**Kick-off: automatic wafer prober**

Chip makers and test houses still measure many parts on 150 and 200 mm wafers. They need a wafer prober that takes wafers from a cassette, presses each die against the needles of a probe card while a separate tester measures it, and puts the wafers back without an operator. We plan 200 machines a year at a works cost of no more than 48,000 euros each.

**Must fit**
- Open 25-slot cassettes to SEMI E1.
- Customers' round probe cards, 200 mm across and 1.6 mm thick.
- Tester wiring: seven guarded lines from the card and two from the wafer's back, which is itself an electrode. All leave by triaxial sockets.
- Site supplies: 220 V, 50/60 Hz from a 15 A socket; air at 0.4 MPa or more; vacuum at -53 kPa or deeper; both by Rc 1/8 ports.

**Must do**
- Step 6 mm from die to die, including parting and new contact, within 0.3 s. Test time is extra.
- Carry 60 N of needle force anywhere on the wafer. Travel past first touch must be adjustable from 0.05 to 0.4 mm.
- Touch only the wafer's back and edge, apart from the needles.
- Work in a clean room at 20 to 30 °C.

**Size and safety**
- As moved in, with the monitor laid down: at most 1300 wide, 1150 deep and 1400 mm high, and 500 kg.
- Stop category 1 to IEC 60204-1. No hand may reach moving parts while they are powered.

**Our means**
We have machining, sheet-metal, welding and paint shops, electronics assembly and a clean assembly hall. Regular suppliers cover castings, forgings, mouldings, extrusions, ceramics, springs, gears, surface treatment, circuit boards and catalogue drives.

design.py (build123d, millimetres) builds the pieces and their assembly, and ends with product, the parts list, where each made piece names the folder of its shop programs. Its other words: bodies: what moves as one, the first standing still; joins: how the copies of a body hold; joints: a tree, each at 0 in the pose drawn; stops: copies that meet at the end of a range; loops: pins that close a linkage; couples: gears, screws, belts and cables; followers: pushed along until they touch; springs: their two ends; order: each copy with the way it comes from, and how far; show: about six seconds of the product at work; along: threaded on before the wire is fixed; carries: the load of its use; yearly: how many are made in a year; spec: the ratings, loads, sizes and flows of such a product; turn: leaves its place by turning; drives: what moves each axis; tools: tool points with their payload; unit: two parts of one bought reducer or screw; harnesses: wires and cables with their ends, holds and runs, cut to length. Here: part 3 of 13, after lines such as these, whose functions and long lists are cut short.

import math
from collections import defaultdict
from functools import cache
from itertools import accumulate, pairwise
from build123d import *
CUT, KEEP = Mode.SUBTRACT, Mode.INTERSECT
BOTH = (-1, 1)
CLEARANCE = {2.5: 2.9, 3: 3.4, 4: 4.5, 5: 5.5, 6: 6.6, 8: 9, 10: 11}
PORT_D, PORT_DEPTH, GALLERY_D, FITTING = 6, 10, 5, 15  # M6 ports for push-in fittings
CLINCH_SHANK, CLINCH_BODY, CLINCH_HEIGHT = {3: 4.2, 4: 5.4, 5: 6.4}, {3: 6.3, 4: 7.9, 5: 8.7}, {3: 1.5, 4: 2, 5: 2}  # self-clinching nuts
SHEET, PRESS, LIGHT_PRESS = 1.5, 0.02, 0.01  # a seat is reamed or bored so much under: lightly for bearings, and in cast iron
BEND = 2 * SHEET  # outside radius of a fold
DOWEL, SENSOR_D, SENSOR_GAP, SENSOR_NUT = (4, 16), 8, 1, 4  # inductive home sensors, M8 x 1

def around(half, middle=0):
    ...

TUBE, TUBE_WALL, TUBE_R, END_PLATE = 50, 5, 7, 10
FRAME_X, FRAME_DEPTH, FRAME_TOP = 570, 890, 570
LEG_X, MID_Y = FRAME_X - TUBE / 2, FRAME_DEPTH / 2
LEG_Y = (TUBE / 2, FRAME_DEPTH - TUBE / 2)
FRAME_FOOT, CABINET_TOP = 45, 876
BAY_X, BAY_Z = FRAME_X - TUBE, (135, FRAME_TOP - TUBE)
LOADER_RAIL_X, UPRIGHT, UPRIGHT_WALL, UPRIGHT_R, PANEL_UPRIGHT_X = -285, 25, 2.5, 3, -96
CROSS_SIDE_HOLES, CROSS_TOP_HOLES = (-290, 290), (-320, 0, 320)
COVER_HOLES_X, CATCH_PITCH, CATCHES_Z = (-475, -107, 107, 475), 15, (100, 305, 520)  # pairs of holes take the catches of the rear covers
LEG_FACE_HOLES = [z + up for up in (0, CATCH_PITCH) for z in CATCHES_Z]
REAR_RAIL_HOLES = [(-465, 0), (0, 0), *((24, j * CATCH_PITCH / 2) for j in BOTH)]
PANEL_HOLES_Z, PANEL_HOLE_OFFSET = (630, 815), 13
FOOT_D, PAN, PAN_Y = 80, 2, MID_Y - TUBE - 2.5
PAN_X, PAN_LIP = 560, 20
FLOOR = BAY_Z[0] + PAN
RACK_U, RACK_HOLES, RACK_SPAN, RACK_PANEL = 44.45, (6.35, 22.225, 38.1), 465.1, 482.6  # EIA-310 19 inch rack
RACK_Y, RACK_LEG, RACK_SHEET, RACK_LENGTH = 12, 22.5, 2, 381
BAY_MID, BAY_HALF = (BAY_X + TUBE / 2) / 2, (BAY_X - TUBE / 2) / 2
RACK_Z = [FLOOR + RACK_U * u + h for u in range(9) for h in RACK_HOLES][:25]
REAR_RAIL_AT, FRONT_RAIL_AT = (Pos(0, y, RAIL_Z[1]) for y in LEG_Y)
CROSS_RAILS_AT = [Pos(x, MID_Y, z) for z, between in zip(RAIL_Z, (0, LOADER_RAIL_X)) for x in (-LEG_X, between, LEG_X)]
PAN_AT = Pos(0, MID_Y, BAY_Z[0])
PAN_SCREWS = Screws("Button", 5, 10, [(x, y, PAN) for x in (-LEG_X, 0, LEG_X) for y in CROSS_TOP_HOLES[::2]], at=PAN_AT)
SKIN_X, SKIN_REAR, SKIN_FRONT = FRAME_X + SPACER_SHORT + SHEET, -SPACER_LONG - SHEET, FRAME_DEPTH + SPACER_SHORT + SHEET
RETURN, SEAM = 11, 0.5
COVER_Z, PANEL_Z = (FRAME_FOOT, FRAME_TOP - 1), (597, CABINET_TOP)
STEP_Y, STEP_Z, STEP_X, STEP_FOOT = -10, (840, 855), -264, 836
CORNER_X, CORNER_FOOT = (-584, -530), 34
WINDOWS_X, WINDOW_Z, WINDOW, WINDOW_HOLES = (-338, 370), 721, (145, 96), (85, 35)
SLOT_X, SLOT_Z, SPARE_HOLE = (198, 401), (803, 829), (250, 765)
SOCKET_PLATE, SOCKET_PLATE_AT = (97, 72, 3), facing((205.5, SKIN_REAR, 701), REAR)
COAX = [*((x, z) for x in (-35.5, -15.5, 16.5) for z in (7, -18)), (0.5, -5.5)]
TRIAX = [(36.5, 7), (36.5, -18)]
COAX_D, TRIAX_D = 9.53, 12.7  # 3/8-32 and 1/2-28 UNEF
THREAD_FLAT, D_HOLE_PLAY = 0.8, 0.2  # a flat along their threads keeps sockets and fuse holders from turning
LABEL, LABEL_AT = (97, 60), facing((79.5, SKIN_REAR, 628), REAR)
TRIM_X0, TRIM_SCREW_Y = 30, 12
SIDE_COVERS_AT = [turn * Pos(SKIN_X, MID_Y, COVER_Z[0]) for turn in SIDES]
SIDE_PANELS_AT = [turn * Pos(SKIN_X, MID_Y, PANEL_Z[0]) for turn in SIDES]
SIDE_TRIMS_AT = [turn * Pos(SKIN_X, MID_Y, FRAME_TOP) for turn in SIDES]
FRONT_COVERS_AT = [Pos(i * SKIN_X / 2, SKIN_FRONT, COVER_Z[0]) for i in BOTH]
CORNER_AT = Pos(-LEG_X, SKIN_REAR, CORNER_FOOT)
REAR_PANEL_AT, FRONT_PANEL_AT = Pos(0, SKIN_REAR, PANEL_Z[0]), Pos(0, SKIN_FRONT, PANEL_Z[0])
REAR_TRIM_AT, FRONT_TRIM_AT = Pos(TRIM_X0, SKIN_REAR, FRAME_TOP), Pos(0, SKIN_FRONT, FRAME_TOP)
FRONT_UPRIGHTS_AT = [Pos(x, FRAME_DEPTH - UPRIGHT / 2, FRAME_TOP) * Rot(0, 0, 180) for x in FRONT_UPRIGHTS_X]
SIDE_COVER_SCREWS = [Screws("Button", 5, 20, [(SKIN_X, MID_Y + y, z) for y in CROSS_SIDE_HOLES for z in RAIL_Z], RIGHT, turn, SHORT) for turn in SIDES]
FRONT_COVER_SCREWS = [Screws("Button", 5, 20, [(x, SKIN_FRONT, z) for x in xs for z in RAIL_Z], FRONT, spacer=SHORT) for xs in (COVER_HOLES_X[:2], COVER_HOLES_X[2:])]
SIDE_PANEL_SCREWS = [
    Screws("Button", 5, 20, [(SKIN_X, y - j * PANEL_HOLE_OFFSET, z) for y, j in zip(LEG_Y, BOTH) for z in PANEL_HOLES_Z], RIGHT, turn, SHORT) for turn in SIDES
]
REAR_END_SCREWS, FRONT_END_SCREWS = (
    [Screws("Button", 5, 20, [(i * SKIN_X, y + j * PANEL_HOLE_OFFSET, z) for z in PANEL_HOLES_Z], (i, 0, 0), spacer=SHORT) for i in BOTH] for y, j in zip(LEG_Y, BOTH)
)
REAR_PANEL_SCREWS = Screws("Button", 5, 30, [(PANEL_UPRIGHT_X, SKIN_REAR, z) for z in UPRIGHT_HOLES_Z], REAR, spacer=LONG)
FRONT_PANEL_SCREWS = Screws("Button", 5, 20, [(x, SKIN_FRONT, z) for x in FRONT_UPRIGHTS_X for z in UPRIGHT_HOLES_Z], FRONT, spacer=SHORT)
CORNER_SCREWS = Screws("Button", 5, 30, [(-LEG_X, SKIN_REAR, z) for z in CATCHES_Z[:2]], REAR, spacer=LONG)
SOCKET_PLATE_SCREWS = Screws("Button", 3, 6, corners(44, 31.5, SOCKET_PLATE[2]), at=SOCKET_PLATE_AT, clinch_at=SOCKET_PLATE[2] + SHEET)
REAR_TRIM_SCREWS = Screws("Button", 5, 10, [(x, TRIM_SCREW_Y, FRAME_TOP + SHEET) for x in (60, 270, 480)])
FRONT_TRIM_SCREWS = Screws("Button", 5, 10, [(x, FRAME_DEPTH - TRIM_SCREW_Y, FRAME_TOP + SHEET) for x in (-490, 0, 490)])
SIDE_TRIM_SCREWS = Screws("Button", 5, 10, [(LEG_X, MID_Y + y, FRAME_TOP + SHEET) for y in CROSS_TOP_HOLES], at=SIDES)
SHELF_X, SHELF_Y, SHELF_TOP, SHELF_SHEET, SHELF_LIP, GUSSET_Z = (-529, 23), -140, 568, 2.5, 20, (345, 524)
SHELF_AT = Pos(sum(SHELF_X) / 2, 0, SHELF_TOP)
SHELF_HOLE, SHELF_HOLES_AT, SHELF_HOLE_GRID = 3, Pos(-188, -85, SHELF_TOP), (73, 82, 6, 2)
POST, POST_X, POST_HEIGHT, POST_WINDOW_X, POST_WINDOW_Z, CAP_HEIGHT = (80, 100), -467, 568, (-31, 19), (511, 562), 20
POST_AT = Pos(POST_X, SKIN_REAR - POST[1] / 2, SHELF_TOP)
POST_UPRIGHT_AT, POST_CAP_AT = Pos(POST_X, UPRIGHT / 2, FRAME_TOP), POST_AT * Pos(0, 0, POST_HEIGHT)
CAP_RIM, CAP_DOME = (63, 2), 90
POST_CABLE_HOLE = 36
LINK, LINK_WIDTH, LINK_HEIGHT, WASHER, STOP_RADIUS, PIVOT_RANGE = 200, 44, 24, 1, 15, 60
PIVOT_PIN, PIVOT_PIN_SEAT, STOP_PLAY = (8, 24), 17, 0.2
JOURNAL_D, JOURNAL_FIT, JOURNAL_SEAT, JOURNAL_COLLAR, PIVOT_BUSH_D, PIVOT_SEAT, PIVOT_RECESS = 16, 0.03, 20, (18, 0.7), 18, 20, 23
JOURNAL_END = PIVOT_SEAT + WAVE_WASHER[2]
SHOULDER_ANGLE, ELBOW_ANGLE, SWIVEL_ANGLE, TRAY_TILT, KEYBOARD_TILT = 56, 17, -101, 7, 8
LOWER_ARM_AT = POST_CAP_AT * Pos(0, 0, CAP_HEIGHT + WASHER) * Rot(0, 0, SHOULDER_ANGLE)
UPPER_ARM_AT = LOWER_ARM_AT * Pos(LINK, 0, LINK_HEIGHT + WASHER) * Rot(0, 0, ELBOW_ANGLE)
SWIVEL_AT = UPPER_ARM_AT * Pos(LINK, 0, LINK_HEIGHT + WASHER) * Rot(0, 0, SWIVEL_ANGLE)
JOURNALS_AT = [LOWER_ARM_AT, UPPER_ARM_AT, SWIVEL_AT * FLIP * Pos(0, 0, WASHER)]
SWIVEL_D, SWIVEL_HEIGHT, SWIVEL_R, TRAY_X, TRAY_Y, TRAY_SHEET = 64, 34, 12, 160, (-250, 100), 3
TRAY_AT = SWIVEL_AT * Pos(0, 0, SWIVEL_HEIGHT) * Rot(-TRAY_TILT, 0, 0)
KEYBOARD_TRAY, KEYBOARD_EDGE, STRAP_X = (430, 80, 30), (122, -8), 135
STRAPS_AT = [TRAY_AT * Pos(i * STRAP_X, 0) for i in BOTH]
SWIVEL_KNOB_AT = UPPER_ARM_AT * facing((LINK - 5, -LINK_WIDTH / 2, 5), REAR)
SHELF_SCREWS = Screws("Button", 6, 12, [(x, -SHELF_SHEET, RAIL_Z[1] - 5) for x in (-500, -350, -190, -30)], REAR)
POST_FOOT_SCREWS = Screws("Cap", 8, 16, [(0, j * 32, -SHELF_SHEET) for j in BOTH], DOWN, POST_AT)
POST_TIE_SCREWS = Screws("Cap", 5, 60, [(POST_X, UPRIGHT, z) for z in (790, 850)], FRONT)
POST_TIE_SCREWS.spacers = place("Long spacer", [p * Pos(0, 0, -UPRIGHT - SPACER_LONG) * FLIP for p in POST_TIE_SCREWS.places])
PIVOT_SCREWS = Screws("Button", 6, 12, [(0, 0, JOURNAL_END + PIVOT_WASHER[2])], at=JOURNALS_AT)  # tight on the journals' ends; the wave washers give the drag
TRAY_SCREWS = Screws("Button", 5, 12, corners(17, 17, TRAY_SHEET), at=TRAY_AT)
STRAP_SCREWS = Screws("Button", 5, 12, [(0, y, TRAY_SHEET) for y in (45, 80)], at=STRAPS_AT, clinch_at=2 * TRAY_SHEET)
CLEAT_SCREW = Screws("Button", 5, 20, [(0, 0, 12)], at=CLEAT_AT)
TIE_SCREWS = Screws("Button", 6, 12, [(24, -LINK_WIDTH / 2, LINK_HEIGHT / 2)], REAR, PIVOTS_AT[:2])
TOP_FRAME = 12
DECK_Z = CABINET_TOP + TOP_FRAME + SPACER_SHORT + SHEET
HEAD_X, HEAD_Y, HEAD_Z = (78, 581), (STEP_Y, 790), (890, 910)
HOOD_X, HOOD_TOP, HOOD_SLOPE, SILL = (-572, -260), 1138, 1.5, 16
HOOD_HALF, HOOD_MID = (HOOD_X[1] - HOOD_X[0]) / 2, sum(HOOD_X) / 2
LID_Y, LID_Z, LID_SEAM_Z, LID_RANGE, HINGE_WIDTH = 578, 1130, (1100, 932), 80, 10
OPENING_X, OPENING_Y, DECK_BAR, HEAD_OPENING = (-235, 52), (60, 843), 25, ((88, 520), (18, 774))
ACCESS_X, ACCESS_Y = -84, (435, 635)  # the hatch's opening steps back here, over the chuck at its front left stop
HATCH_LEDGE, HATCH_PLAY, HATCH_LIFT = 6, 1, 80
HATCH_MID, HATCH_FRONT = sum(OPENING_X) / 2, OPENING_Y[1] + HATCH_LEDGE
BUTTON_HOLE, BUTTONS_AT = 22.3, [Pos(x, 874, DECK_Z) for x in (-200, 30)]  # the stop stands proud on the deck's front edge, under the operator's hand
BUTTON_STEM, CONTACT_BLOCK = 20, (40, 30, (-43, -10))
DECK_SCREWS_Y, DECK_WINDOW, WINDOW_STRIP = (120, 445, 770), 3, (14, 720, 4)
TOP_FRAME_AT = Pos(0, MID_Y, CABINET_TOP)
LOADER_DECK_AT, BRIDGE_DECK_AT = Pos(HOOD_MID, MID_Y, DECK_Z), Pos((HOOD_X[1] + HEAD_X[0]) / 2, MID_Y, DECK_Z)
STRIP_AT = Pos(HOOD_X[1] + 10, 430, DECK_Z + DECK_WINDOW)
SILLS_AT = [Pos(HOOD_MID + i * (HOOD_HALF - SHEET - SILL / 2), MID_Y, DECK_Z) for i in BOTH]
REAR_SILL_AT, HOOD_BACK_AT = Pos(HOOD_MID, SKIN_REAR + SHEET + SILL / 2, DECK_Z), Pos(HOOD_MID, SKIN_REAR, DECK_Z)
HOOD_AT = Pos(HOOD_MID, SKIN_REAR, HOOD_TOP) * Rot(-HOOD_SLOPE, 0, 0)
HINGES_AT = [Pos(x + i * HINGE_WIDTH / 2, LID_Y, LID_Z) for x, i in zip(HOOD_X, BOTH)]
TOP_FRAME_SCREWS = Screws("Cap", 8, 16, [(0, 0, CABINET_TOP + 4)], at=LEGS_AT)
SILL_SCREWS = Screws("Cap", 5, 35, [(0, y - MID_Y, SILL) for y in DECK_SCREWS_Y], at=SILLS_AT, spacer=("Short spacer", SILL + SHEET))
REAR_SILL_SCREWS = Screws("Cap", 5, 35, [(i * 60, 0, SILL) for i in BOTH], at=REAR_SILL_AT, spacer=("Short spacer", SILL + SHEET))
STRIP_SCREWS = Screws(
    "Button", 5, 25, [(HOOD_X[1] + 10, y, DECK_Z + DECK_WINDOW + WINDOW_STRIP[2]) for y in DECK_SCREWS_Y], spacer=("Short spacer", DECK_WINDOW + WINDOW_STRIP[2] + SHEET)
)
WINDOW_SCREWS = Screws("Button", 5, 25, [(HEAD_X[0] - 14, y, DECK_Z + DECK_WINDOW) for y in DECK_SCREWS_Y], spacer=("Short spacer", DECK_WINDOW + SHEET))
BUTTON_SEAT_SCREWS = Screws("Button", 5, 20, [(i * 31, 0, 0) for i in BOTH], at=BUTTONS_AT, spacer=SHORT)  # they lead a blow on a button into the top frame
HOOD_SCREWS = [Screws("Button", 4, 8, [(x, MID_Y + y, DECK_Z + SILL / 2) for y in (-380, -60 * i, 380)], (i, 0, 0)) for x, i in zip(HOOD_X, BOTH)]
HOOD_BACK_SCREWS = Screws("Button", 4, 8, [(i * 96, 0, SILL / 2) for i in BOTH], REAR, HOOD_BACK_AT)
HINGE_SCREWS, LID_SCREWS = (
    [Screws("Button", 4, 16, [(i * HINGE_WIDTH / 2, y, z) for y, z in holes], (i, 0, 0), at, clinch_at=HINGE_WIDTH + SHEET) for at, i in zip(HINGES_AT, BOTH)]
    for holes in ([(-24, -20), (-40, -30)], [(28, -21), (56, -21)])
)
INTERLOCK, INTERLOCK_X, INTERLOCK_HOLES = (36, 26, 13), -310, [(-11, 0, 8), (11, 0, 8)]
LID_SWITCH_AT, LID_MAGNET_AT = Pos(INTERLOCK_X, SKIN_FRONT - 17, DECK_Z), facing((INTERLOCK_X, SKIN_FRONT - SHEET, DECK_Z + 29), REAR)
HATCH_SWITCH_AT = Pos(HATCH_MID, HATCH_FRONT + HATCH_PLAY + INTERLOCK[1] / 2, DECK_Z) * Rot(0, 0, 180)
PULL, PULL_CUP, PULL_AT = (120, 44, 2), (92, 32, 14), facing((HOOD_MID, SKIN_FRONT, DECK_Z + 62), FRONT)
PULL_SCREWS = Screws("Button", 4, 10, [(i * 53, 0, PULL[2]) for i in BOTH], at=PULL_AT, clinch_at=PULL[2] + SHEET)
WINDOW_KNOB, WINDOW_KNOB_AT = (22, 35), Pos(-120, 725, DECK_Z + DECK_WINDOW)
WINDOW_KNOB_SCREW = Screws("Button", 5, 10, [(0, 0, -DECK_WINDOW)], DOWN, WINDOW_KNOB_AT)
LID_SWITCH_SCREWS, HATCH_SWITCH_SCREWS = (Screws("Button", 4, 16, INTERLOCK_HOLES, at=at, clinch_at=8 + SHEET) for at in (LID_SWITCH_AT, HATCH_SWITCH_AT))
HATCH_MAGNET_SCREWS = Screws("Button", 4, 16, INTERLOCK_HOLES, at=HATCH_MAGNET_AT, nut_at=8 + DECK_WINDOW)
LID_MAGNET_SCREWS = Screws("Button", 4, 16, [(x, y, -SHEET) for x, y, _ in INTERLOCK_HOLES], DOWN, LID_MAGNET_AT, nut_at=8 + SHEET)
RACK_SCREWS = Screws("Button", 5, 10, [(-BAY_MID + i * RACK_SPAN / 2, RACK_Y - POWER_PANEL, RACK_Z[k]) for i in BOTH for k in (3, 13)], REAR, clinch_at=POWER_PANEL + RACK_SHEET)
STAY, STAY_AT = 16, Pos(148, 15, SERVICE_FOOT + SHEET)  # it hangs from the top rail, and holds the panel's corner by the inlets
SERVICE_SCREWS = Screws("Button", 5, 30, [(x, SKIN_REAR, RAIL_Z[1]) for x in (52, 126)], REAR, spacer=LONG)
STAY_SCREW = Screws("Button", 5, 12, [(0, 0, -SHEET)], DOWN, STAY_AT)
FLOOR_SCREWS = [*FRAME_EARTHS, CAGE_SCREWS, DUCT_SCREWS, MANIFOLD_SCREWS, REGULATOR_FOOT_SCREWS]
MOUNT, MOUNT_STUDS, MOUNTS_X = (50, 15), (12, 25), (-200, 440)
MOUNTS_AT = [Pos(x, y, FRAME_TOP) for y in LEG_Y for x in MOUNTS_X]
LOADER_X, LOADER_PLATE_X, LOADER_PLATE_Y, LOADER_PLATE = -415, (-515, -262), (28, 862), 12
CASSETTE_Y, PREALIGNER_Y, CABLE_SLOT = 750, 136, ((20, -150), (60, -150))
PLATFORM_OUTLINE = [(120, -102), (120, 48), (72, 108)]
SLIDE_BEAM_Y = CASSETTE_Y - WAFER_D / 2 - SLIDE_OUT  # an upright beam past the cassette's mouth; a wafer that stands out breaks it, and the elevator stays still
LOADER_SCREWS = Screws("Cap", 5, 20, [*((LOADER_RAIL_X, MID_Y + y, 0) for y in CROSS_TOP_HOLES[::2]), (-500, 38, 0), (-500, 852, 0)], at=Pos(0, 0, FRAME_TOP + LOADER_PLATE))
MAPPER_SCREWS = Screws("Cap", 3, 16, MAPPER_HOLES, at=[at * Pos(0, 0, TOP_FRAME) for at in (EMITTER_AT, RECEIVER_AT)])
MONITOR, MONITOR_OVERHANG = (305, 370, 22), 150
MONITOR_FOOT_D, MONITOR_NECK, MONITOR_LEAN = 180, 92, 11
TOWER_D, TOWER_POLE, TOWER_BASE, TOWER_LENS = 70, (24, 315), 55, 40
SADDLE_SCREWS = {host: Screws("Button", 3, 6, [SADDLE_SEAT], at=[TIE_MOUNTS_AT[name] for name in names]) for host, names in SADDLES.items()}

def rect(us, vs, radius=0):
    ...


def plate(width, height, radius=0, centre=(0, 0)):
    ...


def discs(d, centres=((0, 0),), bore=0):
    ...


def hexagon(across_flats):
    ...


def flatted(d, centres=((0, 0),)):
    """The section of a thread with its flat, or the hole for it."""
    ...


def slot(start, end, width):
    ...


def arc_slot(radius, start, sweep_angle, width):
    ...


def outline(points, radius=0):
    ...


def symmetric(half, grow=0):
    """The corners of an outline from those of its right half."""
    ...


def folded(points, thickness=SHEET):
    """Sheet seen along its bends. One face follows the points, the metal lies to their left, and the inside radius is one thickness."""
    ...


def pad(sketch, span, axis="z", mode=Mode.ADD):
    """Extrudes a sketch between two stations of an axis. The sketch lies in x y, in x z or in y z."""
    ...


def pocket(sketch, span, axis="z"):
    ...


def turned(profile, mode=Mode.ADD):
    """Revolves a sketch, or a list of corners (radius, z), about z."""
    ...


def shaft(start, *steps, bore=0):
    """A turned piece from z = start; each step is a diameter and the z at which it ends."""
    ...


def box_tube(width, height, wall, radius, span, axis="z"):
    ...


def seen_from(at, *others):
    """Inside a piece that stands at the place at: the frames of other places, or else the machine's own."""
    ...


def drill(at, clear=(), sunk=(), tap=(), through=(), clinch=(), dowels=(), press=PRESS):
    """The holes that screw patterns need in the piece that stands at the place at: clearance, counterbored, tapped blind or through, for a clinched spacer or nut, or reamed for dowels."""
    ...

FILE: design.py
def air_port(at, port, depth):
    """A drilled passage, tapped at its mouth."""
    with seen_from(at, port):
        pocket(discs(GALLERY_D), (-depth, 0))
        pocket(discs(PORT_D), (-PORT_DEPTH, 0))


def slip_holes(at, pins):
    """For dowels that are tight in the mating piece."""
    with seen_from(at, *pins):
        pocket(discs(DOWEL[0] + PRESS), (0, DOWEL[1] + 1))


# Frame


@cache
def make_leg():
    foot = FRAME_FOOT + END_PLATE
    with BuildPart() as leg:
        box_tube(TUBE, TUBE, TUBE_WALL, TUBE_R, (0, CABINET_TOP - END_PLATE - foot))
        pocket(discs(5, [(0, z - foot) for z in LEG_FACE_HOLES]), (-TUBE, 0), "y")
        pocket(discs(5, [(j * PANEL_HOLE_OFFSET, z - foot) for j in BOTH for z in PANEL_HOLES_Z]), around(TUBE), "x")
    return leg.part


def leg_plate(thread):
    with BuildPart() as end:
        pad(plate(TUBE, TUBE, TUBE_R), (0, END_PLATE))
        pocket(discs(thread), (0, END_PLATE))
    return end.part


@cache
def make_foot_plate():
    return leg_plate(16)


@cache
def make_leg_cap():
    return leg_plate(8)


def bottom_rail(holes):
    with BuildPart() as rail:
        box_tube(TUBE, TUBE, TUBE_WALL, TUBE_R, around(BAY_X), "x")
        pocket(discs(5, holes), (-TUBE, 0), "y")
    return rail.part


def make_rear_bottom_rail():
    return bottom_rail(REAR_RAIL_HOLES)


def make_front_bottom_rail():
    return bottom_rail([(x, 0) for x in COVER_HOLES_X])


def top_rail(at, screws):
    with BuildPart() as rail:
        box_tube(TUBE, TUBE, TUBE_WALL, TUBE_R, around(BAY_X), "x")
        pocket(discs(8, [(x, 0) for x in MOUNTS_X]), (0, TUBE))
        drill(at, tap=[LOADER_SCREWS, *screws])
    return rail.part


def make_rear_top_rail():
    return top_rail(REAR_RAIL_AT, [SHELF_SCREWS, SERVICE_SCREWS, REAR_TRIM_SCREWS])


def make_front_top_rail():
    return top_rail(FRONT_RAIL_AT, [*FRONT_COVER_SCREWS, FRONT_TRIM_SCREWS])


@cache
def make_cross_rail():
    with BuildPart() as rail:
        box_tube(TUBE, TUBE, TUBE_WALL, TUBE_R, around(MID_Y - TUBE), "y")
        pocket(discs(5, [(y, 0) for y in CROSS_SIDE_HOLES]), around(TUBE), "x")
        pocket(discs(5, [(0, y) for y in CROSS_TOP_HOLES]), (0, TUBE))
        drill(CROSS_RAILS_AT[4], tap=[SADDLE_SCREWS["Cross rail-5"]])
    return rail.part


@cache
def make_centre_post():
    with BuildPart() as post:
        box_tube(TUBE, TUBE, TUBE_WALL, TUBE_R, (0, BAY_Z[1] - BAY_Z[0]))
        pocket(discs(8, [(0, 12)]), around(TUBE), "y")  # drains the plating bath
    return post.part


def make_cable_bar():
    """Spans the lower bays in front of the card cage, and takes the weight of the boards' leads."""
    with BuildPart() as bar:
        box_tube(UPRIGHT, UPRIGHT, UPRIGHT_WALL, UPRIGHT_R, (0, LEG_X - LOADER_RAIL_X))
    return bar.part


@cache
def make_panel_upright():
    with BuildPart() as upright:
        pad(plate(UPRIGHT, UPRIGHT), (0, CABINET_TOP - FRAME_TOP))
        drill(FRONT_UPRIGHTS_AT[0], tap=[FRONT_PANEL_SCREWS])
    return upright.part


def make_post_upright():
    with BuildPart() as upright:
        pad(plate(UPRIGHT, UPRIGHT), (0, CABINET_TOP - FRAME_TOP))
        drill(POST_UPRIGHT_AT, clear=[POST_TIE_SCREWS])
    return upright.part


def make_panel_stay():
    with BuildPart() as stay:
        pad(plate(STAY, STAY), (0, BAY_Z[1] - STAY_AT.position.Z))
        drill(STAY_AT, tap=[STAY_SCREW])
    return stay.part


@cache
def make_rack_rail():
    """Both legs carry the EIA-310 pattern, so that one piece serves either hand."""
    holes = discs(CLINCH_SHANK[RACK_SCREWS.d], [(BAY_HALF - RACK_SPAN / 2, z - FLOOR) for z in RACK_Z])
    with BuildPart() as rail:
        pad(folded([(0, RACK_LEG), (0, 0), (RACK_LEG, 0)], RACK_SHEET), (0, RACK_LENGTH))
        pocket(holes, (0, RACK_SHEET), "y")
        pocket(holes, (0, RACK_SHEET), "x")
    return rail.part


def make_floor_pan():
    lips = folded([(PAN_Y, PAN - PAN_LIP), (PAN_Y, PAN), (-PAN_Y, PAN), (-PAN_Y, PAN - PAN_LIP)], PAN)
    with BuildPart() as pan:
        pad(plate(2 * PAN_X, 2 * (PAN_Y - 2 * PAN), 2), (0, PAN))
        for i in BOTH:
            pad(lips, around(BAY_HALF - 3, i * BAY_MID), "x")
        drill(PAN_AT, clear=[PAN_SCREWS], clinch=FLOOR_SCREWS)
    return pan.part


@cache
def make_levelling_foot():
    rim = FOOT_D / 2
    with BuildPart() as foot:
        turned([(0, 0), (rim - 2, 0), (rim, 3), (rim, 10), (rim - 4, 14), (16, 19), (13, 24), (8, 24), (8, 95), (0, 95)])
        pad(hexagon(19), (24, 32))
    return foot.part


# Covers


@cache
def make_side_cover():
    half = MID_Y - 3
    with BuildPart() as cover:
        pad(folded([(-RETURN, -half), (0, -half), (0, half), (-RETURN, half)]), (0, COVER_Z[1] - COVER_Z[0]))
        drill(SIDE_COVERS_AT[0], clinch=SIDE_COVER_SCREWS[:1])
    return cover.part


@cache
def make_front_cover():
    half = SKIN_X / 2 - SEAM
    with BuildPart() as cover:
        pad(folded([(half, -RETURN), (half, 0), (-half, 0), (-half, -RETURN)]), (0, COVER_Z[1] - COVER_Z[0]))
        with BuildSketch(Plane.XZ):
            with Locations((0, 190)), GridLocations(110, 16, 4, 8):
                SlotOverall(90, 5)
        extrude(amount=SHEET, mode=CUT)
        drill(FRONT_COVERS_AT[0], clinch=FRONT_COVER_SCREWS[:1])
    return cover.part


def make_corner_cover():
    left, right = CORNER_X
    with BuildPart() as cover:
        with seen_from(CORNER_AT):
            pad(folded([(left, 2), (left, SKIN_REAR), (right, SKIN_REAR), (right, 0)]), (CORNER_FOOT, PANEL_Z[0] - SEAM))
        drill(CORNER_AT, clinch=[CORNER_SCREWS])
    return cover.part


@cache
def make_side_panel():
    height = PANEL_Z[1] - PANEL_Z[0]
    with BuildPart() as panel:
        pad(folded([(-RETURN, 0), (0, 0), (0, height), (-RETURN, height)]), around(MID_Y - LEG_Y[0]), "y")
        drill(SIDE_PANELS_AT[0], clinch=SIDE_PANEL_SCREWS[:1])
    return panel.part


def make_rear_panel():
    bottom, top = PANEL_Z
    edge = LEG_Y[0] - SEAM
    with BuildPart() as panel:
        with seen_from(REAR_PANEL_AT):
            pad(folded([(-SKIN_X, edge), (-SKIN_X, SKIN_REAR), (SKIN_X, SKIN_REAR), (SKIN_X, edge)]), (bottom, STEP_FOOT))
            pad(folded([(-SKIN_X, edge), (-SKIN_X, SKIN_REAR), (STEP_X - SHEET, SKIN_REAR)]), (STEP_FOOT, top))
            pad(folded([(STEP_Y, top), (STEP_Y, STEP_Z[1]), (SKIN_REAR, STEP_Z[0]), (SKIN_REAR, STEP_FOOT)]), (STEP_X, SKIN_X - BEND), "x")
            ear = [(SKIN_REAR + BEND, STEP_FOOT), (edge, STEP_FOOT), (edge, top), (STEP_Y, top), (STEP_Y, STEP_Z[1]), (SKIN_REAR + BEND, STEP_Z[0] + BEND)]
            pad(outline(ear), (SKIN_X - SHEET, SKIN_X), "x")
            through = (SKIN_REAR, SKIN_REAR + SHEET)
            pocket(rect(SLOT_X, SLOT_Z, 1), through, "y")
            pocket(discs(5, [SPARE_HOLE]), through, "y")
            for x in WINDOWS_X:
                pocket(plate(*WINDOW, 2, (x, WINDOW_Z)), through, "y")
                pocket(discs(4, [(x + i * WINDOW_HOLES[0], WINDOW_Z + k * WINDOW_HOLES[1]) for i in BOTH for k in (-1, 0, 1)]), through, "y")
        with seen_from(REAR_PANEL_AT, SOCKET_PLATE_AT):
            pocket(rect((-44, 46), (-26.5, 18), 4), (-SHEET, 0))
        drill(REAR_PANEL_AT, clinch=[*REAR_END_SCREWS, REAR_PANEL_SCREWS, POST_TIE_SCREWS, SOCKET_PLATE_SCREWS])
    return panel.part


def make_step_end():
    with BuildPart() as cheek:
        pad(rect((0, STEP_Y + SHEET - SKIN_REAR), (0, PANEL_Z[1] - STEP_FOOT)), (-SHEET, 0), "x")
    return cheek.part


def make_front_panel():
    edge, height = LEG_Y[1] + SEAM - SKIN_FRONT, PANEL_Z[1] - PANEL_Z[0]
    with BuildPart() as panel:
        pad(folded([(SKIN_X, edge), (SKIN_X, 0), (-SKIN_X, 0), (-SKIN_X, edge)]), (BEND, height - BEND))
        pad(folded([(-RETURN, 0), (0, 0), (0, height), (-RETURN, height)]), around(SKIN_X - BEND - SEAM), "x")
        drill(FRONT_PANEL_AT, clinch=[*FRONT_END_SCREWS, FRONT_PANEL_SCREWS])
    return panel.part


def make_socket_plate():
    """It earths the sockets' shells through its screws. The driven guard of each line is the inner ring of its socket, out of a finger's reach."""
    through = (0, SOCKET_PLATE[2])
    with BuildPart() as sockets:
        pad(plate(*SOCKET_PLATE[:2], 2), through)
        pocket(flatted(COAX_D + D_HOLE_PLAY, COAX), through)
        pocket(flatted(TRIAX_D + D_HOLE_PLAY, TRIAX), through)
        drill(SOCKET_PLATE_AT, clear=[SOCKET_PLATE_SCREWS])
    return sockets.part


TRIM_HEIGHT = PANEL_Z[0] - FRAME_TOP - SEAM


def make_rear_trim():
    with BuildPart() as trim:
        pad(folded([(0, TRIM_HEIGHT), (0, 0), (TRIM_SCREW_Y + 8 - SKIN_REAR, 0)]), (0, SKIN_X - SHEET - SEAM - TRIM_X0), "x")
        with seen_from(REAR_TRIM_AT, MOUNTS_AT[1], Pos(LEG_X + 12, LEG_Y[0], FRAME_TOP), Pos(LEG_X, LEG_Y[0], FRAME_TOP)):
            pocket(plate(TUBE + 4, TUBE + 2), (0, SHEET))
        drill(REAR_TRIM_AT, clear=[REAR_TRIM_SCREWS])
    return trim.part


def make_front_trim():
    with BuildPart() as trim:
        pad(folded([(FRAME_DEPTH - TRIM_SCREW_Y - 8 - SKIN_FRONT, 0), (0, 0), (0, TRIM_HEIGHT)]), around(SKIN_X - SHEET - SEAM), "x")
        with seen_from(FRONT_TRIM_AT, *MOUNTS_AT[2:], *(Pos(i * x, LEG_Y[1], FRAME_TOP) for i in BOTH for x in (LEG_X, LEG_X + 12))):
            pocket(plate(TUBE + 4, TUBE + 2), (0, SHEET))
        with seen_from(FRONT_TRIM_AT, *FRONT_UPRIGHTS_AT):
            pocket(plate(UPRIGHT + 8, UPRIGHT + 8), (0, SHEET))
        drill(FRONT_TRIM_AT, clear=[FRONT_TRIM_SCREWS])
    return trim.part


@cache
def make_side_trim():
    with BuildPart() as trim:
        pad(folded([(LEG_X - 10 - SKIN_X, 0), (0, 0), (0, TRIM_HEIGHT)]), around(MID_Y - TUBE - 2), "y")
        pad(rect((-SHEET, 0), (BEND + 1, TRIM_HEIGHT)), around(SKIN_FRONT - MID_Y), "y")
        drill(SIDE_TRIMS_AT[0], clear=[SIDE_TRIM_SCREWS])
    return trim.part


def make_rating_label():
    with BuildPart() as label:
        pad(plate(*LABEL, 1), (0, 0.5))
    return label.part


def bayonet_socket(thread, collar, barrel):
    """Triaxial: a shell with three lugs, and set back in it the guard's ring and the centre contact."""
    with BuildPart() as socket:
        shaft(0, (collar, 3), (barrel, 15))
        pad(flatted(thread), (-10, 0))
        with PolarLocations(0, 3):
            pad(discs(2, [(0, 11)]), (0, barrel / 2 + 1), "x")
        pocket(discs(barrel - 1.4), (7, 15))
        pad(discs(5, bore=4), (7, 12))
        pad(discs(2), (7, 11))
    return socket.part


@cache
def make_coax_socket():
    return bayonet_socket(COAX_D, 13, 9.6)


@cache
def make_triax_socket():
    return bayonet_socket(TRIAX_D, 19, 13)


def make_stop_button():
    with BuildPart() as button:
        shaft(-BUTTON_STEM, (22, 0), (29, 5), (20, 14), (40, 26))
        fillet(button.edges().sort_by(Axis.Z)[-1], 6)
    return button.part


def make_start_button():
    with BuildPart() as button:
        shaft(-BUTTON_STEM, (22, 0), (29, 8), (22, 11))
    return button.part


@cache
def make_contact_block():
    width, depth, span = CONTACT_BLOCK
    with BuildPart() as block:
        pad(plate(width, depth, 2), span)
        pocket(discs(22), (-BUTTON_STEM, 0))
    return block.part


# Shelf, post and console


def make_shelf():
    half, bend = (SHELF_X[1] - SHELF_X[0]) / 2, 2 * SHELF_SHEET
    tip, knee = (z - SHELF_TOP for z in GUSSET_Z)
    with BuildPart() as shelf:
        pad(folded([(half, tip), (half, 0), (-half, 0), (-half, tip)], SHELF_SHEET), (SHELF_Y + bend, -bend), "y")
        pocket(outline([(SHELF_Y + bend, knee), (SHELF_Y + bend, tip), (-22, tip)]), around(half), "x")
        pad(folded([(0, -42), (0, 0), (SHELF_Y, 0), (SHELF_Y, -SHELF_LIP)], SHELF_SHEET), around(half - bend), "x")
        with seen_from(SHELF_AT, POST_AT):
            pocket(discs(POST_CABLE_HOLE), (-SHELF_SHEET, 0))
        with seen_from(SHELF_AT, SHELF_HOLES_AT), GridLocations(*SHELF_HOLE_GRID):
            pocket(discs(SHELF_HOLE), (-SHELF_SHEET, 0))
        drill(SHELF_AT, clear=[SHELF_SCREWS, POST_FOOT_SCREWS])
    return shelf.part


def make_shelf_stiffener():
    with BuildPart() as strip:
        pad(rect(around((SHELF_X[1] - SHELF_X[0]) / 2 - SHELF_SHEET), (GUSSET_Z[1] - SHELF_TOP, -8), 1), (0, SHELF_SHEET), "y")
    return strip.part


def make_post():
    with BuildPart() as post:
        box_tube(*POST, TUBE_WALL, 6, (0, POST_HEIGHT))
        pocket(rect(POST_WINDOW_X, POST_WINDOW_Z, 4), (-POST[1], 0), "y")
        drill(POST_AT, tap=[POST_TIE_SCREWS])
    return post.part


def make_post_foot():
    with BuildPart() as foot:
        pad(plate(POST[0] - 2 * TUBE_WALL - 0.2, POST[1] - 2 * TUBE_WALL - 0.2, 3), (0, END_PLATE))
        pocket(discs(POST_CABLE_HOLE), (0, END_PLATE))
        drill(POST_AT, tap=[POST_FOOT_SCREWS])
    return foot.part


def make_cable_bush():
    with BuildPart() as bush:
        shaft(-2, (POST_CABLE_HOLE + 5, 0), (POST_CABLE_HOLE + 2 * PRESS, SHELF_SHEET + END_PLATE + 1), bore=POST_CABLE_HOLE - 4)
        fillet(bush.edges().filter_by(GeomType.CIRCLE).group_by(SortBy.RADIUS)[0], 1)
    return bush.part


def stop_pin_hole(at, pivot):
    with seen_from(at, pivot):
        pocket(discs(PIVOT_PIN[0] - PRESS, [(-STOP_RADIUS, 0)]), (-PIVOT_PIN_SEAT, 0))


def stop_groove():
    half = PIVOT_RANGE - math.degrees(STOP_PLAY / STOP_RADIUS)
    pocket(arc_slot(STOP_RADIUS, 180 - half, 2 * half, PIVOT_PIN[0] + 2 * STOP_PLAY), (0, PIVOT_PIN[1] - PIVOT_PIN_SEAT + 0.5))


def pivot_bore(at, journal):
    with seen_from(at, journal):
        pocket(discs(PIVOT_BUSH_D), (0, PIVOT_SEAT))
        pocket(discs(PIVOT_RECESS), (PIVOT_SEAT, LINK_HEIGHT))


@cache
def make_pivot_journal():
    """Pressed into one half of a pivot, up to its collar; it runs in the other half's bush, and carries the console's moment."""
    with BuildPart() as journal:
        shaft(-WASHER - JOURNAL_SEAT, (JOURNAL_D + JOURNAL_FIT, -WASHER), (JOURNAL_COLLAR[0], JOURNAL_COLLAR[1] - WASHER), (JOURNAL_D - JOURNAL_FIT, JOURNAL_END))
        rims = journal.edges().filter_by(GeomType.CIRCLE).sort_by(Axis.Z)
        chamfer([rims[0], rims[-1]], 0.5)
        drill(JOURNALS_AT[0], tap=[PIVOT_SCREWS])
    return journal.part


def make_post_cap():
    with BuildPart() as cap:
        with BuildSketch(Plane.XZ):
            with BuildLine():
                Polyline((LINK_WIDTH / 2, CAP_HEIGHT), (0, CAP_HEIGHT), (0, 0), (CAP_RIM[0], 0), CAP_RIM)
                RadiusArc(CAP_RIM, (LINK_WIDTH / 2, CAP_HEIGHT), -CAP_DOME)
            make_face()
        revolve(axis=Axis.Z)
        pad(plate(*POST, 6), (0, CAP_HEIGHT), mode=KEEP)
        pocket(discs(JOURNAL_D), (0, CAP_HEIGHT))
        stop_pin_hole(POST_CAP_AT, LOWER_ARM_AT)
        drill(POST_CAP_AT, tap=[SADDLE_SCREWS["Post cap-1"]])
    return cap.part


def make_lower_arm():
    with BuildPart() as arm:
        pad(slot((0, 0), (LINK, 0), LINK_WIDTH), (0, LINK_HEIGHT))
        pivot_bore(LOWER_ARM_AT, JOURNALS_AT[0])
        stop_groove()
        pocket(discs(JOURNAL_D, [(LINK, 0)]), (0, LINK_HEIGHT))
        stop_pin_hole(LOWER_ARM_AT, UPPER_ARM_AT)
        drill(LOWER_ARM_AT, tap=[TIE_SCREWS])
    return arm.part


def make_upper_arm():
    with BuildPart() as arm:
        pad(slot((0, 0), (LINK, 0), LINK_WIDTH), (0, LINK_HEIGHT))
        for journal in JOURNALS_AT[1:]:
            pivot_bore(UPPER_ARM_AT, journal)
        stop_groove()
        stop_pin_hole(UPPER_ARM_AT, SWIVEL_AT)
        with seen_from(UPPER_ARM_AT, SWIVEL_KNOB_AT):
            pocket(discs(5), (-10, 0))
        drill(UPPER_ARM_AT, tap=[TIE_SCREWS, CLEAT_SCREW])
    return arm.part


@cache
def make_friction_washer():
    with BuildPart() as washer:
        pad(discs(LINK_WIDTH, bore=JOURNAL_COLLAR[0] + 0.4), (-WASHER, 0))
        pocket(discs(PIVOT_PIN[0] + STOP_PLAY, [(-STOP_RADIUS, 0)]), (-WASHER, 0))
    return washer.part


def make_swivel():
    with BuildPart() as swivel:
        pad(discs(SWIVEL_D), (0, SWIVEL_HEIGHT + 5))
        fillet(swivel.edges().sort_by(Axis.Z)[0], SWIVEL_R)
        with seen_from(SWIVEL_AT, TRAY_AT):
            pocket(discs(2 * SWIVEL_D), (0, 12))
        stop_groove()
        pocket(discs(JOURNAL_D), (0, JOURNAL_SEAT + 1))
        drill(SWIVEL_AT, tap=[TRAY_SCREWS])
    return swivel.part


def make_monitor_tray():
    with BuildPart() as tray:
        pad(rect(around(TRAY_X), TRAY_Y, 8), (0, TRAY_SHEET))
        drill(TRAY_AT, clear=[TRAY_SCREWS, STRAP_SCREWS])
    return tray.part


@cache
def make_tray_strap():
    slope = Vector(1, 0).rotate(Axis.Z, -KEYBOARD_TILT)
    heel, toe = (Vector(KEYBOARD_EDGE) + slope * run for run in (-6, 66))
    with BuildPart() as strap:
        pad(folded([toe, heel, (TRAY_Y[1] + 2, 0), (25, 0)], TRAY_SHEET), around(20), "x")
        drill(STRAPS_AT[0], clinch=[STRAP_SCREWS])
    return strap.part


def make_keyboard_tray():
    width, depth, height = KEYBOARD_TRAY
    with BuildPart() as tray:
        pad(folded([(0, height), (0, 0), (depth, 0), (depth, height - 8)]), around(width / 2 - BEND), "x")
        pad(folded([(-width / 2, height), (-width / 2, 0), (width / 2, 0), (width / 2, height)]), (BEND, depth - BEND), "y")
        pocket(discs(5, [(10, 22), (50, 20), (58, 10), (70, 16)]), around(width), "x")
    return tray.part


def make_keyboard():
    with BuildPart() as keyboard:
        pad(plate(400, 72, 5), (0, 12))
        with BuildSketch(Plane.XY.offset(12)):
            with Locations((-50, 0)), GridLocations(17, 17, 16, 4):
                Rectangle(14, 14)
            with Locations((150, 0)):
                Circle(19)
        extrude(amount=5)
    return keyboard.part


def make_cable_cleat():
    with BuildPart() as cleat:
        pad(slot((0, -14), (0, 14), 16), (0, 12))
        with Locations(*((0, j * 26, 9) for j in BOTH)):
            Sphere(10)
        pocket(discs(CLEARANCE[5]), (0, 12))
    return cleat.part


@cache
def make_ball_knob():
    with BuildPart() as knob:
        shaft(-8, (5, 0), (9, 8))
        with Locations((0, 0, 13)):
            Sphere(8)
    return knob.part


# Top frame, decks and hood


def cassette_opening(at, span):
    with seen_from(at, Pos(LOADER_X, CASSETTE_Y, at.position.Z)):
        pocket(outline(symmetric(PLATFORM_OUTLINE, 3), 8), span)
        pocket(discs(14, [(0, SLIDE_BEAM_Y - CASSETTE_Y)]), span)


def switch_cable_holes(at, *switches):
    with seen_from(at, *switches):
        pocket(discs(13, [(0, -6)]), (CABINET_TOP - DECK_Z, 0))


def access_opening(grow=0, radius=10, front=OPENING_Y[1]):
    (left, right), (rear, step) = OPENING_X, ACCESS_Y
    return outline([(left - grow, rear - grow), (ACCESS_X + grow, rear - grow), (ACCESS_X + grow, step - grow), (right + grow, step - grow), (right + grow, front), (left - grow, front)], radius)

def deck_openings(span):
    """Under the hatch and under the window, with a cranked bar between them."""
    (left, right), crank, (rear, step) = OPENING_X, ACCESS_X + DECK_BAR, (y - DECK_BAR for y in ACCESS_Y)
    pocket(access_opening(), span)
    pocket(outline([(left, OPENING_Y[0]), (right, OPENING_Y[0]), (right, step), (crank, step), (crank, rear), (left, rear)], 10), span)


def make_top_frame():
    inset, through = SHEET + SEAM, (CABINET_TOP, CABINET_TOP + TOP_FRAME)
    left, step, head = inset - SKIN_X, HOOD_X[1] - inset, HEAD_X[0] - 1
    with BuildPart() as top:
        with seen_from(TOP_FRAME_AT):
            rear = [(left, SKIN_REAR + inset), (step, SKIN_REAR + inset), (step, STEP_Y + inset), (head, STEP_Y + inset), (head, STEP_Y), (SKIN_X, STEP_Y)]
            front = [(SKIN_X, SKIN_FRONT), (head, SKIN_FRONT), (head, SKIN_FRONT - inset), (left, SKIN_FRONT - inset)]
            pad(outline(rear + front), through)
            deck_openings(through)
            pocket(rect(*HEAD_OPENING, 10), through)
            for at in BUTTONS_AT:
                pocket(plate(CONTACT_BLOCK[0] + 4, CONTACT_BLOCK[1] + 3, 4, tuple(at.position)), through)
            pocket(rect(around(120, LOADER_X), (60, 610), 10), through)
        cassette_opening(TOP_FRAME_AT, (0, TOP_FRAME))
        switch_cable_holes(TOP_FRAME_AT, LID_SWITCH_AT, HATCH_SWITCH_AT)
        drill(TOP_FRAME_AT, clear=[MAPPER_SCREWS], sunk=[TOP_FRAME_SCREWS], tap=[SADDLE_SCREWS["Top frame-1"]])
        with seen_from(TOP_FRAME_AT, *SILL_SCREWS.places, *REAR_SILL_SCREWS.places, *STRIP_SCREWS.places, *WINDOW_SCREWS.places, *BUTTON_SEAT_SCREWS.places):
            pocket(discs(5), (-50, 0))
    return top.part


def make_loader_deck():
    hem = CABINET_TOP + SEAM
    with BuildPart() as deck:
        with seen_from(LOADER_DECK_AT):
            pad(folded([(SKIN_FRONT, hem), (SKIN_FRONT, DECK_Z), (SKIN_REAR, DECK_Z), (SKIN_REAR, hem)]), (BEND - SKIN_X, HOOD_X[1]), "x")
            pad(folded([(HOOD_X[1], DECK_Z), (-SKIN_X, DECK_Z), (-SKIN_X, hem)]), (SKIN_REAR + BEND, SKIN_FRONT - BEND), "y")
        cassette_opening(LOADER_DECK_AT, (-SHEET, 0))
        switch_cable_holes(LOADER_DECK_AT, LID_SWITCH_AT)
        drill(LOADER_DECK_AT, clinch=[SILL_SCREWS, REAR_SILL_SCREWS, LID_SWITCH_SCREWS])
    return deck.part


def make_bridge_deck():
    hem = CABINET_TOP + SEAM
    with BuildPart() as deck:
        with seen_from(BRIDGE_DECK_AT):
            pad(folded([(SKIN_FRONT, hem), (SKIN_FRONT, DECK_Z), (STEP_Y, DECK_Z), (STEP_Y, hem)]), (HOOD_X[1] + SEAM, HEAD_X[0] - SHEET), "x")
            deck_openings((DECK_Z - SHEET, DECK_Z))
        with seen_from(BRIDGE_DECK_AT, *BUTTONS_AT):
            pocket(discs(BUTTON_HOLE), (-SHEET, 0))  # IEC 60947-5-1, size 22
        switch_cable_holes(BRIDGE_DECK_AT, HATCH_SWITCH_AT)
        drill(BRIDGE_DECK_AT, clinch=[STRIP_SCREWS, WINDOW_SCREWS, BUTTON_SEAT_SCREWS, HATCH_SWITCH_SCREWS])
    return deck.part


def make_deck_window():
    through = (DECK_Z, DECK_Z + DECK_WINDOW)
    with BuildPart() as window:
        with seen_from(BRIDGE_DECK_AT):
            pad(rect((HOOD_X[1] + 2, HEAD_X[0] - 3), (STEP_Y + 6, HATCH_FRONT), 4), through)
            pocket(access_opening(HATCH_LEDGE + HATCH_PLAY, 4, SKIN_FRONT), through)
        drill(BRIDGE_DECK_AT, clear=[STRIP_SCREWS, WINDOW_SCREWS])
    return window.part


def make_deck_hatch():
    """Lies in the window's notch and lifts off by its knob; its interlock then stops the drives. With the stage at its front left stop, the chuck and the cleaning pad stand under it."""
    with BuildPart() as hatch:
        with seen_from(BRIDGE_DECK_AT):
            pad(access_opening(HATCH_LEDGE, 4, HATCH_FRONT), (DECK_Z, DECK_Z + DECK_WINDOW))
        drill(BRIDGE_DECK_AT, clear=[WINDOW_KNOB_SCREW, HATCH_MAGNET_SCREWS])
    return hatch.part


def make_window_knob():
    d, height = WINDOW_KNOB
    with BuildPart() as knob:
        turned([(0, 0), (d / 2 - 3, 0), (d / 2, height), (0, height)])
        fillet(knob.edges().filter_by(GeomType.CIRCLE).sort_by(Axis.Z)[-1], 6)
        drill(WINDOW_KNOB_AT, tap=[WINDOW_KNOB_SCREW])
    return knob.part


def make_window_strip():
    with BuildPart() as strip:
        pad(plate(*WINDOW_STRIP[:2], 2), (0, WINDOW_STRIP[2]))
        drill(STRIP_AT, clear=[STRIP_SCREWS])
    return strip.part


@cache
def make_hood_sill():
    with BuildPart() as sill:
        pad(plate(SILL, 2 * (MID_Y - 20)), (0, SILL))
        drill(SILLS_AT[1], clear=[SILL_SCREWS], tap=HOOD_SCREWS[1:])
    return sill.part


def make_rear_sill():
    with BuildPart() as sill:
        pad(plate(2 * (HOOD_HALF - 20), SILL), (0, SILL))
        drill(REAR_SILL_AT, clear=[REAR_SILL_SCREWS], tap=[HOOD_BACK_SCREWS])
    return sill.part


def hood_section():
    drop = DECK_Z - HOOD_TOP - 10
    return folded([(HOOD_HALF, drop), (HOOD_HALF, 0), (-HOOD_HALF, 0), (-HOOD_HALF, drop)])


def make_hood_shell():
    front = SKIN_FRONT - BEND
    side = [(SKIN_REAR, DECK_Z), (front, DECK_Z), (front, LID_SEAM_Z[1] - 2), (LID_Y - 1, LID_SEAM_Z[0] - 2), (LID_Y - 1, HOOD_TOP + 5), (SKIN_REAR, HOOD_TOP + 5)]
    with BuildPart() as shell:
        pad(hood_section(), (-10, SKIN_FRONT - SKIN_REAR + 10), "y")
        with seen_from(HOOD_AT):
            pad(outline(side), around(HOOD_HALF + 5, HOOD_MID), "x", KEEP)
        drill(HOOD_AT, clear=HOOD_SCREWS, clinch=HINGE_SCREWS)
    return shell.part


def make_hood_back():
    with BuildPart() as back:
        pad(rect(around(HOOD_HALF - SHEET), (0, HOOD_TOP - DECK_Z - SHEET - 0.1), SHEET), (0, SHEET), "y")
        drill(HOOD_BACK_AT, clear=[HOOD_BACK_SCREWS])
    return back.part


def make_hood_lid():
    slope = math.radians(HOOD_SLOPE)
    nose = (SKIN_FRONT - SKIN_REAR) / math.cos(slope)
    drop = HOOD_TOP - nose * math.sin(slope) - DECK_Z
    front = SKIN_FRONT - BEND - SEAM
    side = [(LID_Y + 1, LID_SEAM_Z[0] + 2), (front, LID_SEAM_Z[1] + 2), (front, HOOD_TOP), (LID_Y + 1, HOOD_TOP)]
    with BuildPart() as lid:
        pad(hood_section(), (0, nose + 10), "y")
        with seen_from(HOOD_AT):
            pad(outline(side), around(HOOD_HALF + 5, HOOD_MID), "x", KEEP)
        pad(folded([(nose + drop * math.sin(slope), -drop * math.cos(slope)), (nose, 0), (nose - 50, 0)]), around(HOOD_HALF - BEND), "x")
        with seen_from(HOOD_AT, PULL_AT):
            pocket(plate(PULL_CUP[0] + SEAM, PULL_CUP[1] + SEAM, 4), (-SHEET, 0))
        drill(HOOD_AT, clear=[LID_MAGNET_SCREWS], clinch=[*LID_SCREWS, PULL_SCREWS])
    return lid.part


def make_lid_pull():
    width, height, depth = PULL_CUP
    with BuildPart() as pull:
        pad(plate(*PULL[:2], 5), (0, PULL[2]))
        pad(plate(width, height, 4), (-depth, 0))
        pocket(plate(width - 4, height - 4, 2), (2 - depth, PULL[2]))
        drill(PULL_AT, clear=[PULL_SCREWS])
    return pull.part


@cache
def make_hinge_body():
    with BuildPart() as body:
        pad(outline([(-50, -40), (-12, -40), (-4, -10), (-10, 10), (-50, -22)], 3), around(HINGE_WIDTH / 2), "x")
        pad(discs(30), around(HINGE_WIDTH / 2), "x")
        pocket(discs(31, bore=8), around(2.05), "x")
        pad(discs(4, [(-10, 0)]), around(HINGE_WIDTH / 2), "x")
        drill(HINGES_AT[1], clear=HINGE_SCREWS[1:])
    return body.part


@cache
def make_hinge_leaf():
    with BuildPart() as leaf:
        pad(outline([(4, -10), (16, -30), (72, -30), (72, -16), (10, 8)], 3), around(HINGE_WIDTH / 2), "x")
        for i in BOTH:
            pocket(discs(31), (i * 2, i * HINGE_WIDTH), "x")
        pad(discs(30), around(2), "x")
        pocket(discs(8.05), around(2), "x")
        pocket(arc_slot(10, 180 - LID_RANGE, LID_RANGE, 4.05), around(2), "x")
        drill(HINGES_AT[1], clear=LID_SCREWS[1:])
    return leaf.part


@cache
def make_interlock_half():
    with BuildPart() as half:
        pad(plate(*INTERLOCK[:2], 2), (0, INTERLOCK[2]))
        pocket(discs(CLEARANCE[4], INTERLOCK_HOLES), (0, INTERLOCK[2]))
        pocket(discs(11, INTERLOCK_HOLES), (INTERLOCK_HOLES[0][2], INTERLOCK[2]))
    return half.part


# Monitor and signal tower


def make_monitor():
    height, width, bezel = MONITOR
    hump = [(-146, 150, 4), (-105, 154, 31), (-40, 155, 50), (62, 155, 52)]  # x, half width, rise
    with BuildPart() as monitor:
        for x, half, rise in hump:
            with BuildSketch(Plane.YZ.offset(x)):
                with BuildLine():
                    ThreePointArc((-half, bezel - 1), (0, bezel + rise), (half, bezel - 1))
                    Line((half, bezel - 1), (-half, bezel - 1))
                make_face()
        loft()
        for z, inset in ((bezel, 3), (bezel + 11, 24)):
            with BuildSketch(Plane.XY.offset(z)):
                RectangleRounded(height - 2 * inset, width - 2 * inset, 8)
        loft()
        pad(plate(height, width, 6), (0, bezel))
        pocket(plate(270, 338), (0, 2))
        with BuildSketch(Plane.XY.offset(bezel + 14)):
            with Locations((-15, 0)), GridLocations(7, 210, 20, 2):
                Rectangle(3, 44)
        extrude(amount=40, mode=CUT)
        pocket(rect(around(60), (bezel + 14, bezel + 38), 4), (50, 62), "x")
        pad(rect((108, 148), around(45), 4), (bezel, bezel + 13))
    return monitor.part


def make_monitor_stand():
    seat, rim = MONITOR[2] + 13, MONITOR_FOOT_D / 2
    with BuildSketch() as section:
        with BuildLine():
            Polyline((rim, MONITOR_NECK - 6), (rim, MONITOR_NECK), (0, MONITOR_NECK), (0, 0), (13, 0), (19, 54))
            Spline((19, 54), (36, 76), (rim, MONITOR_NECK - 6), tangents=((0.1, 1), (1, 0.12)))
        make_face()
    with BuildPart() as stand:
        pad(rect((110, 146), (seat, seat + 22), 6), around(32), "y")
        with Locations(Pos(120, 0, seat + 14) * Rot(0, 90 - MONITOR_LEAN, 0)):
            turned(section.sketch)
    return stand.part


def make_tower_pole():
    d, length = TOWER_POLE
    with BuildPart() as pole:
        shaft(-length, (d, 0), bore=d - 8)
        pad(hexagon(d + 6), (6 - length, 20 - length))
        pocket(discs(d - 8), (-length, 0))
    return pole.part


def make_tower_base():
    with BuildPart() as base:
        shaft(0, (TOWER_D, TOWER_BASE))
        fillet(base.edges().sort_by(Axis.Z)[0], 4)
    return base.part


@cache
def make_tower_lens():
    with BuildPart() as lens:
        shaft(0, (TOWER_D - 3, 2), (TOWER_D, TOWER_LENS))
    return lens.part
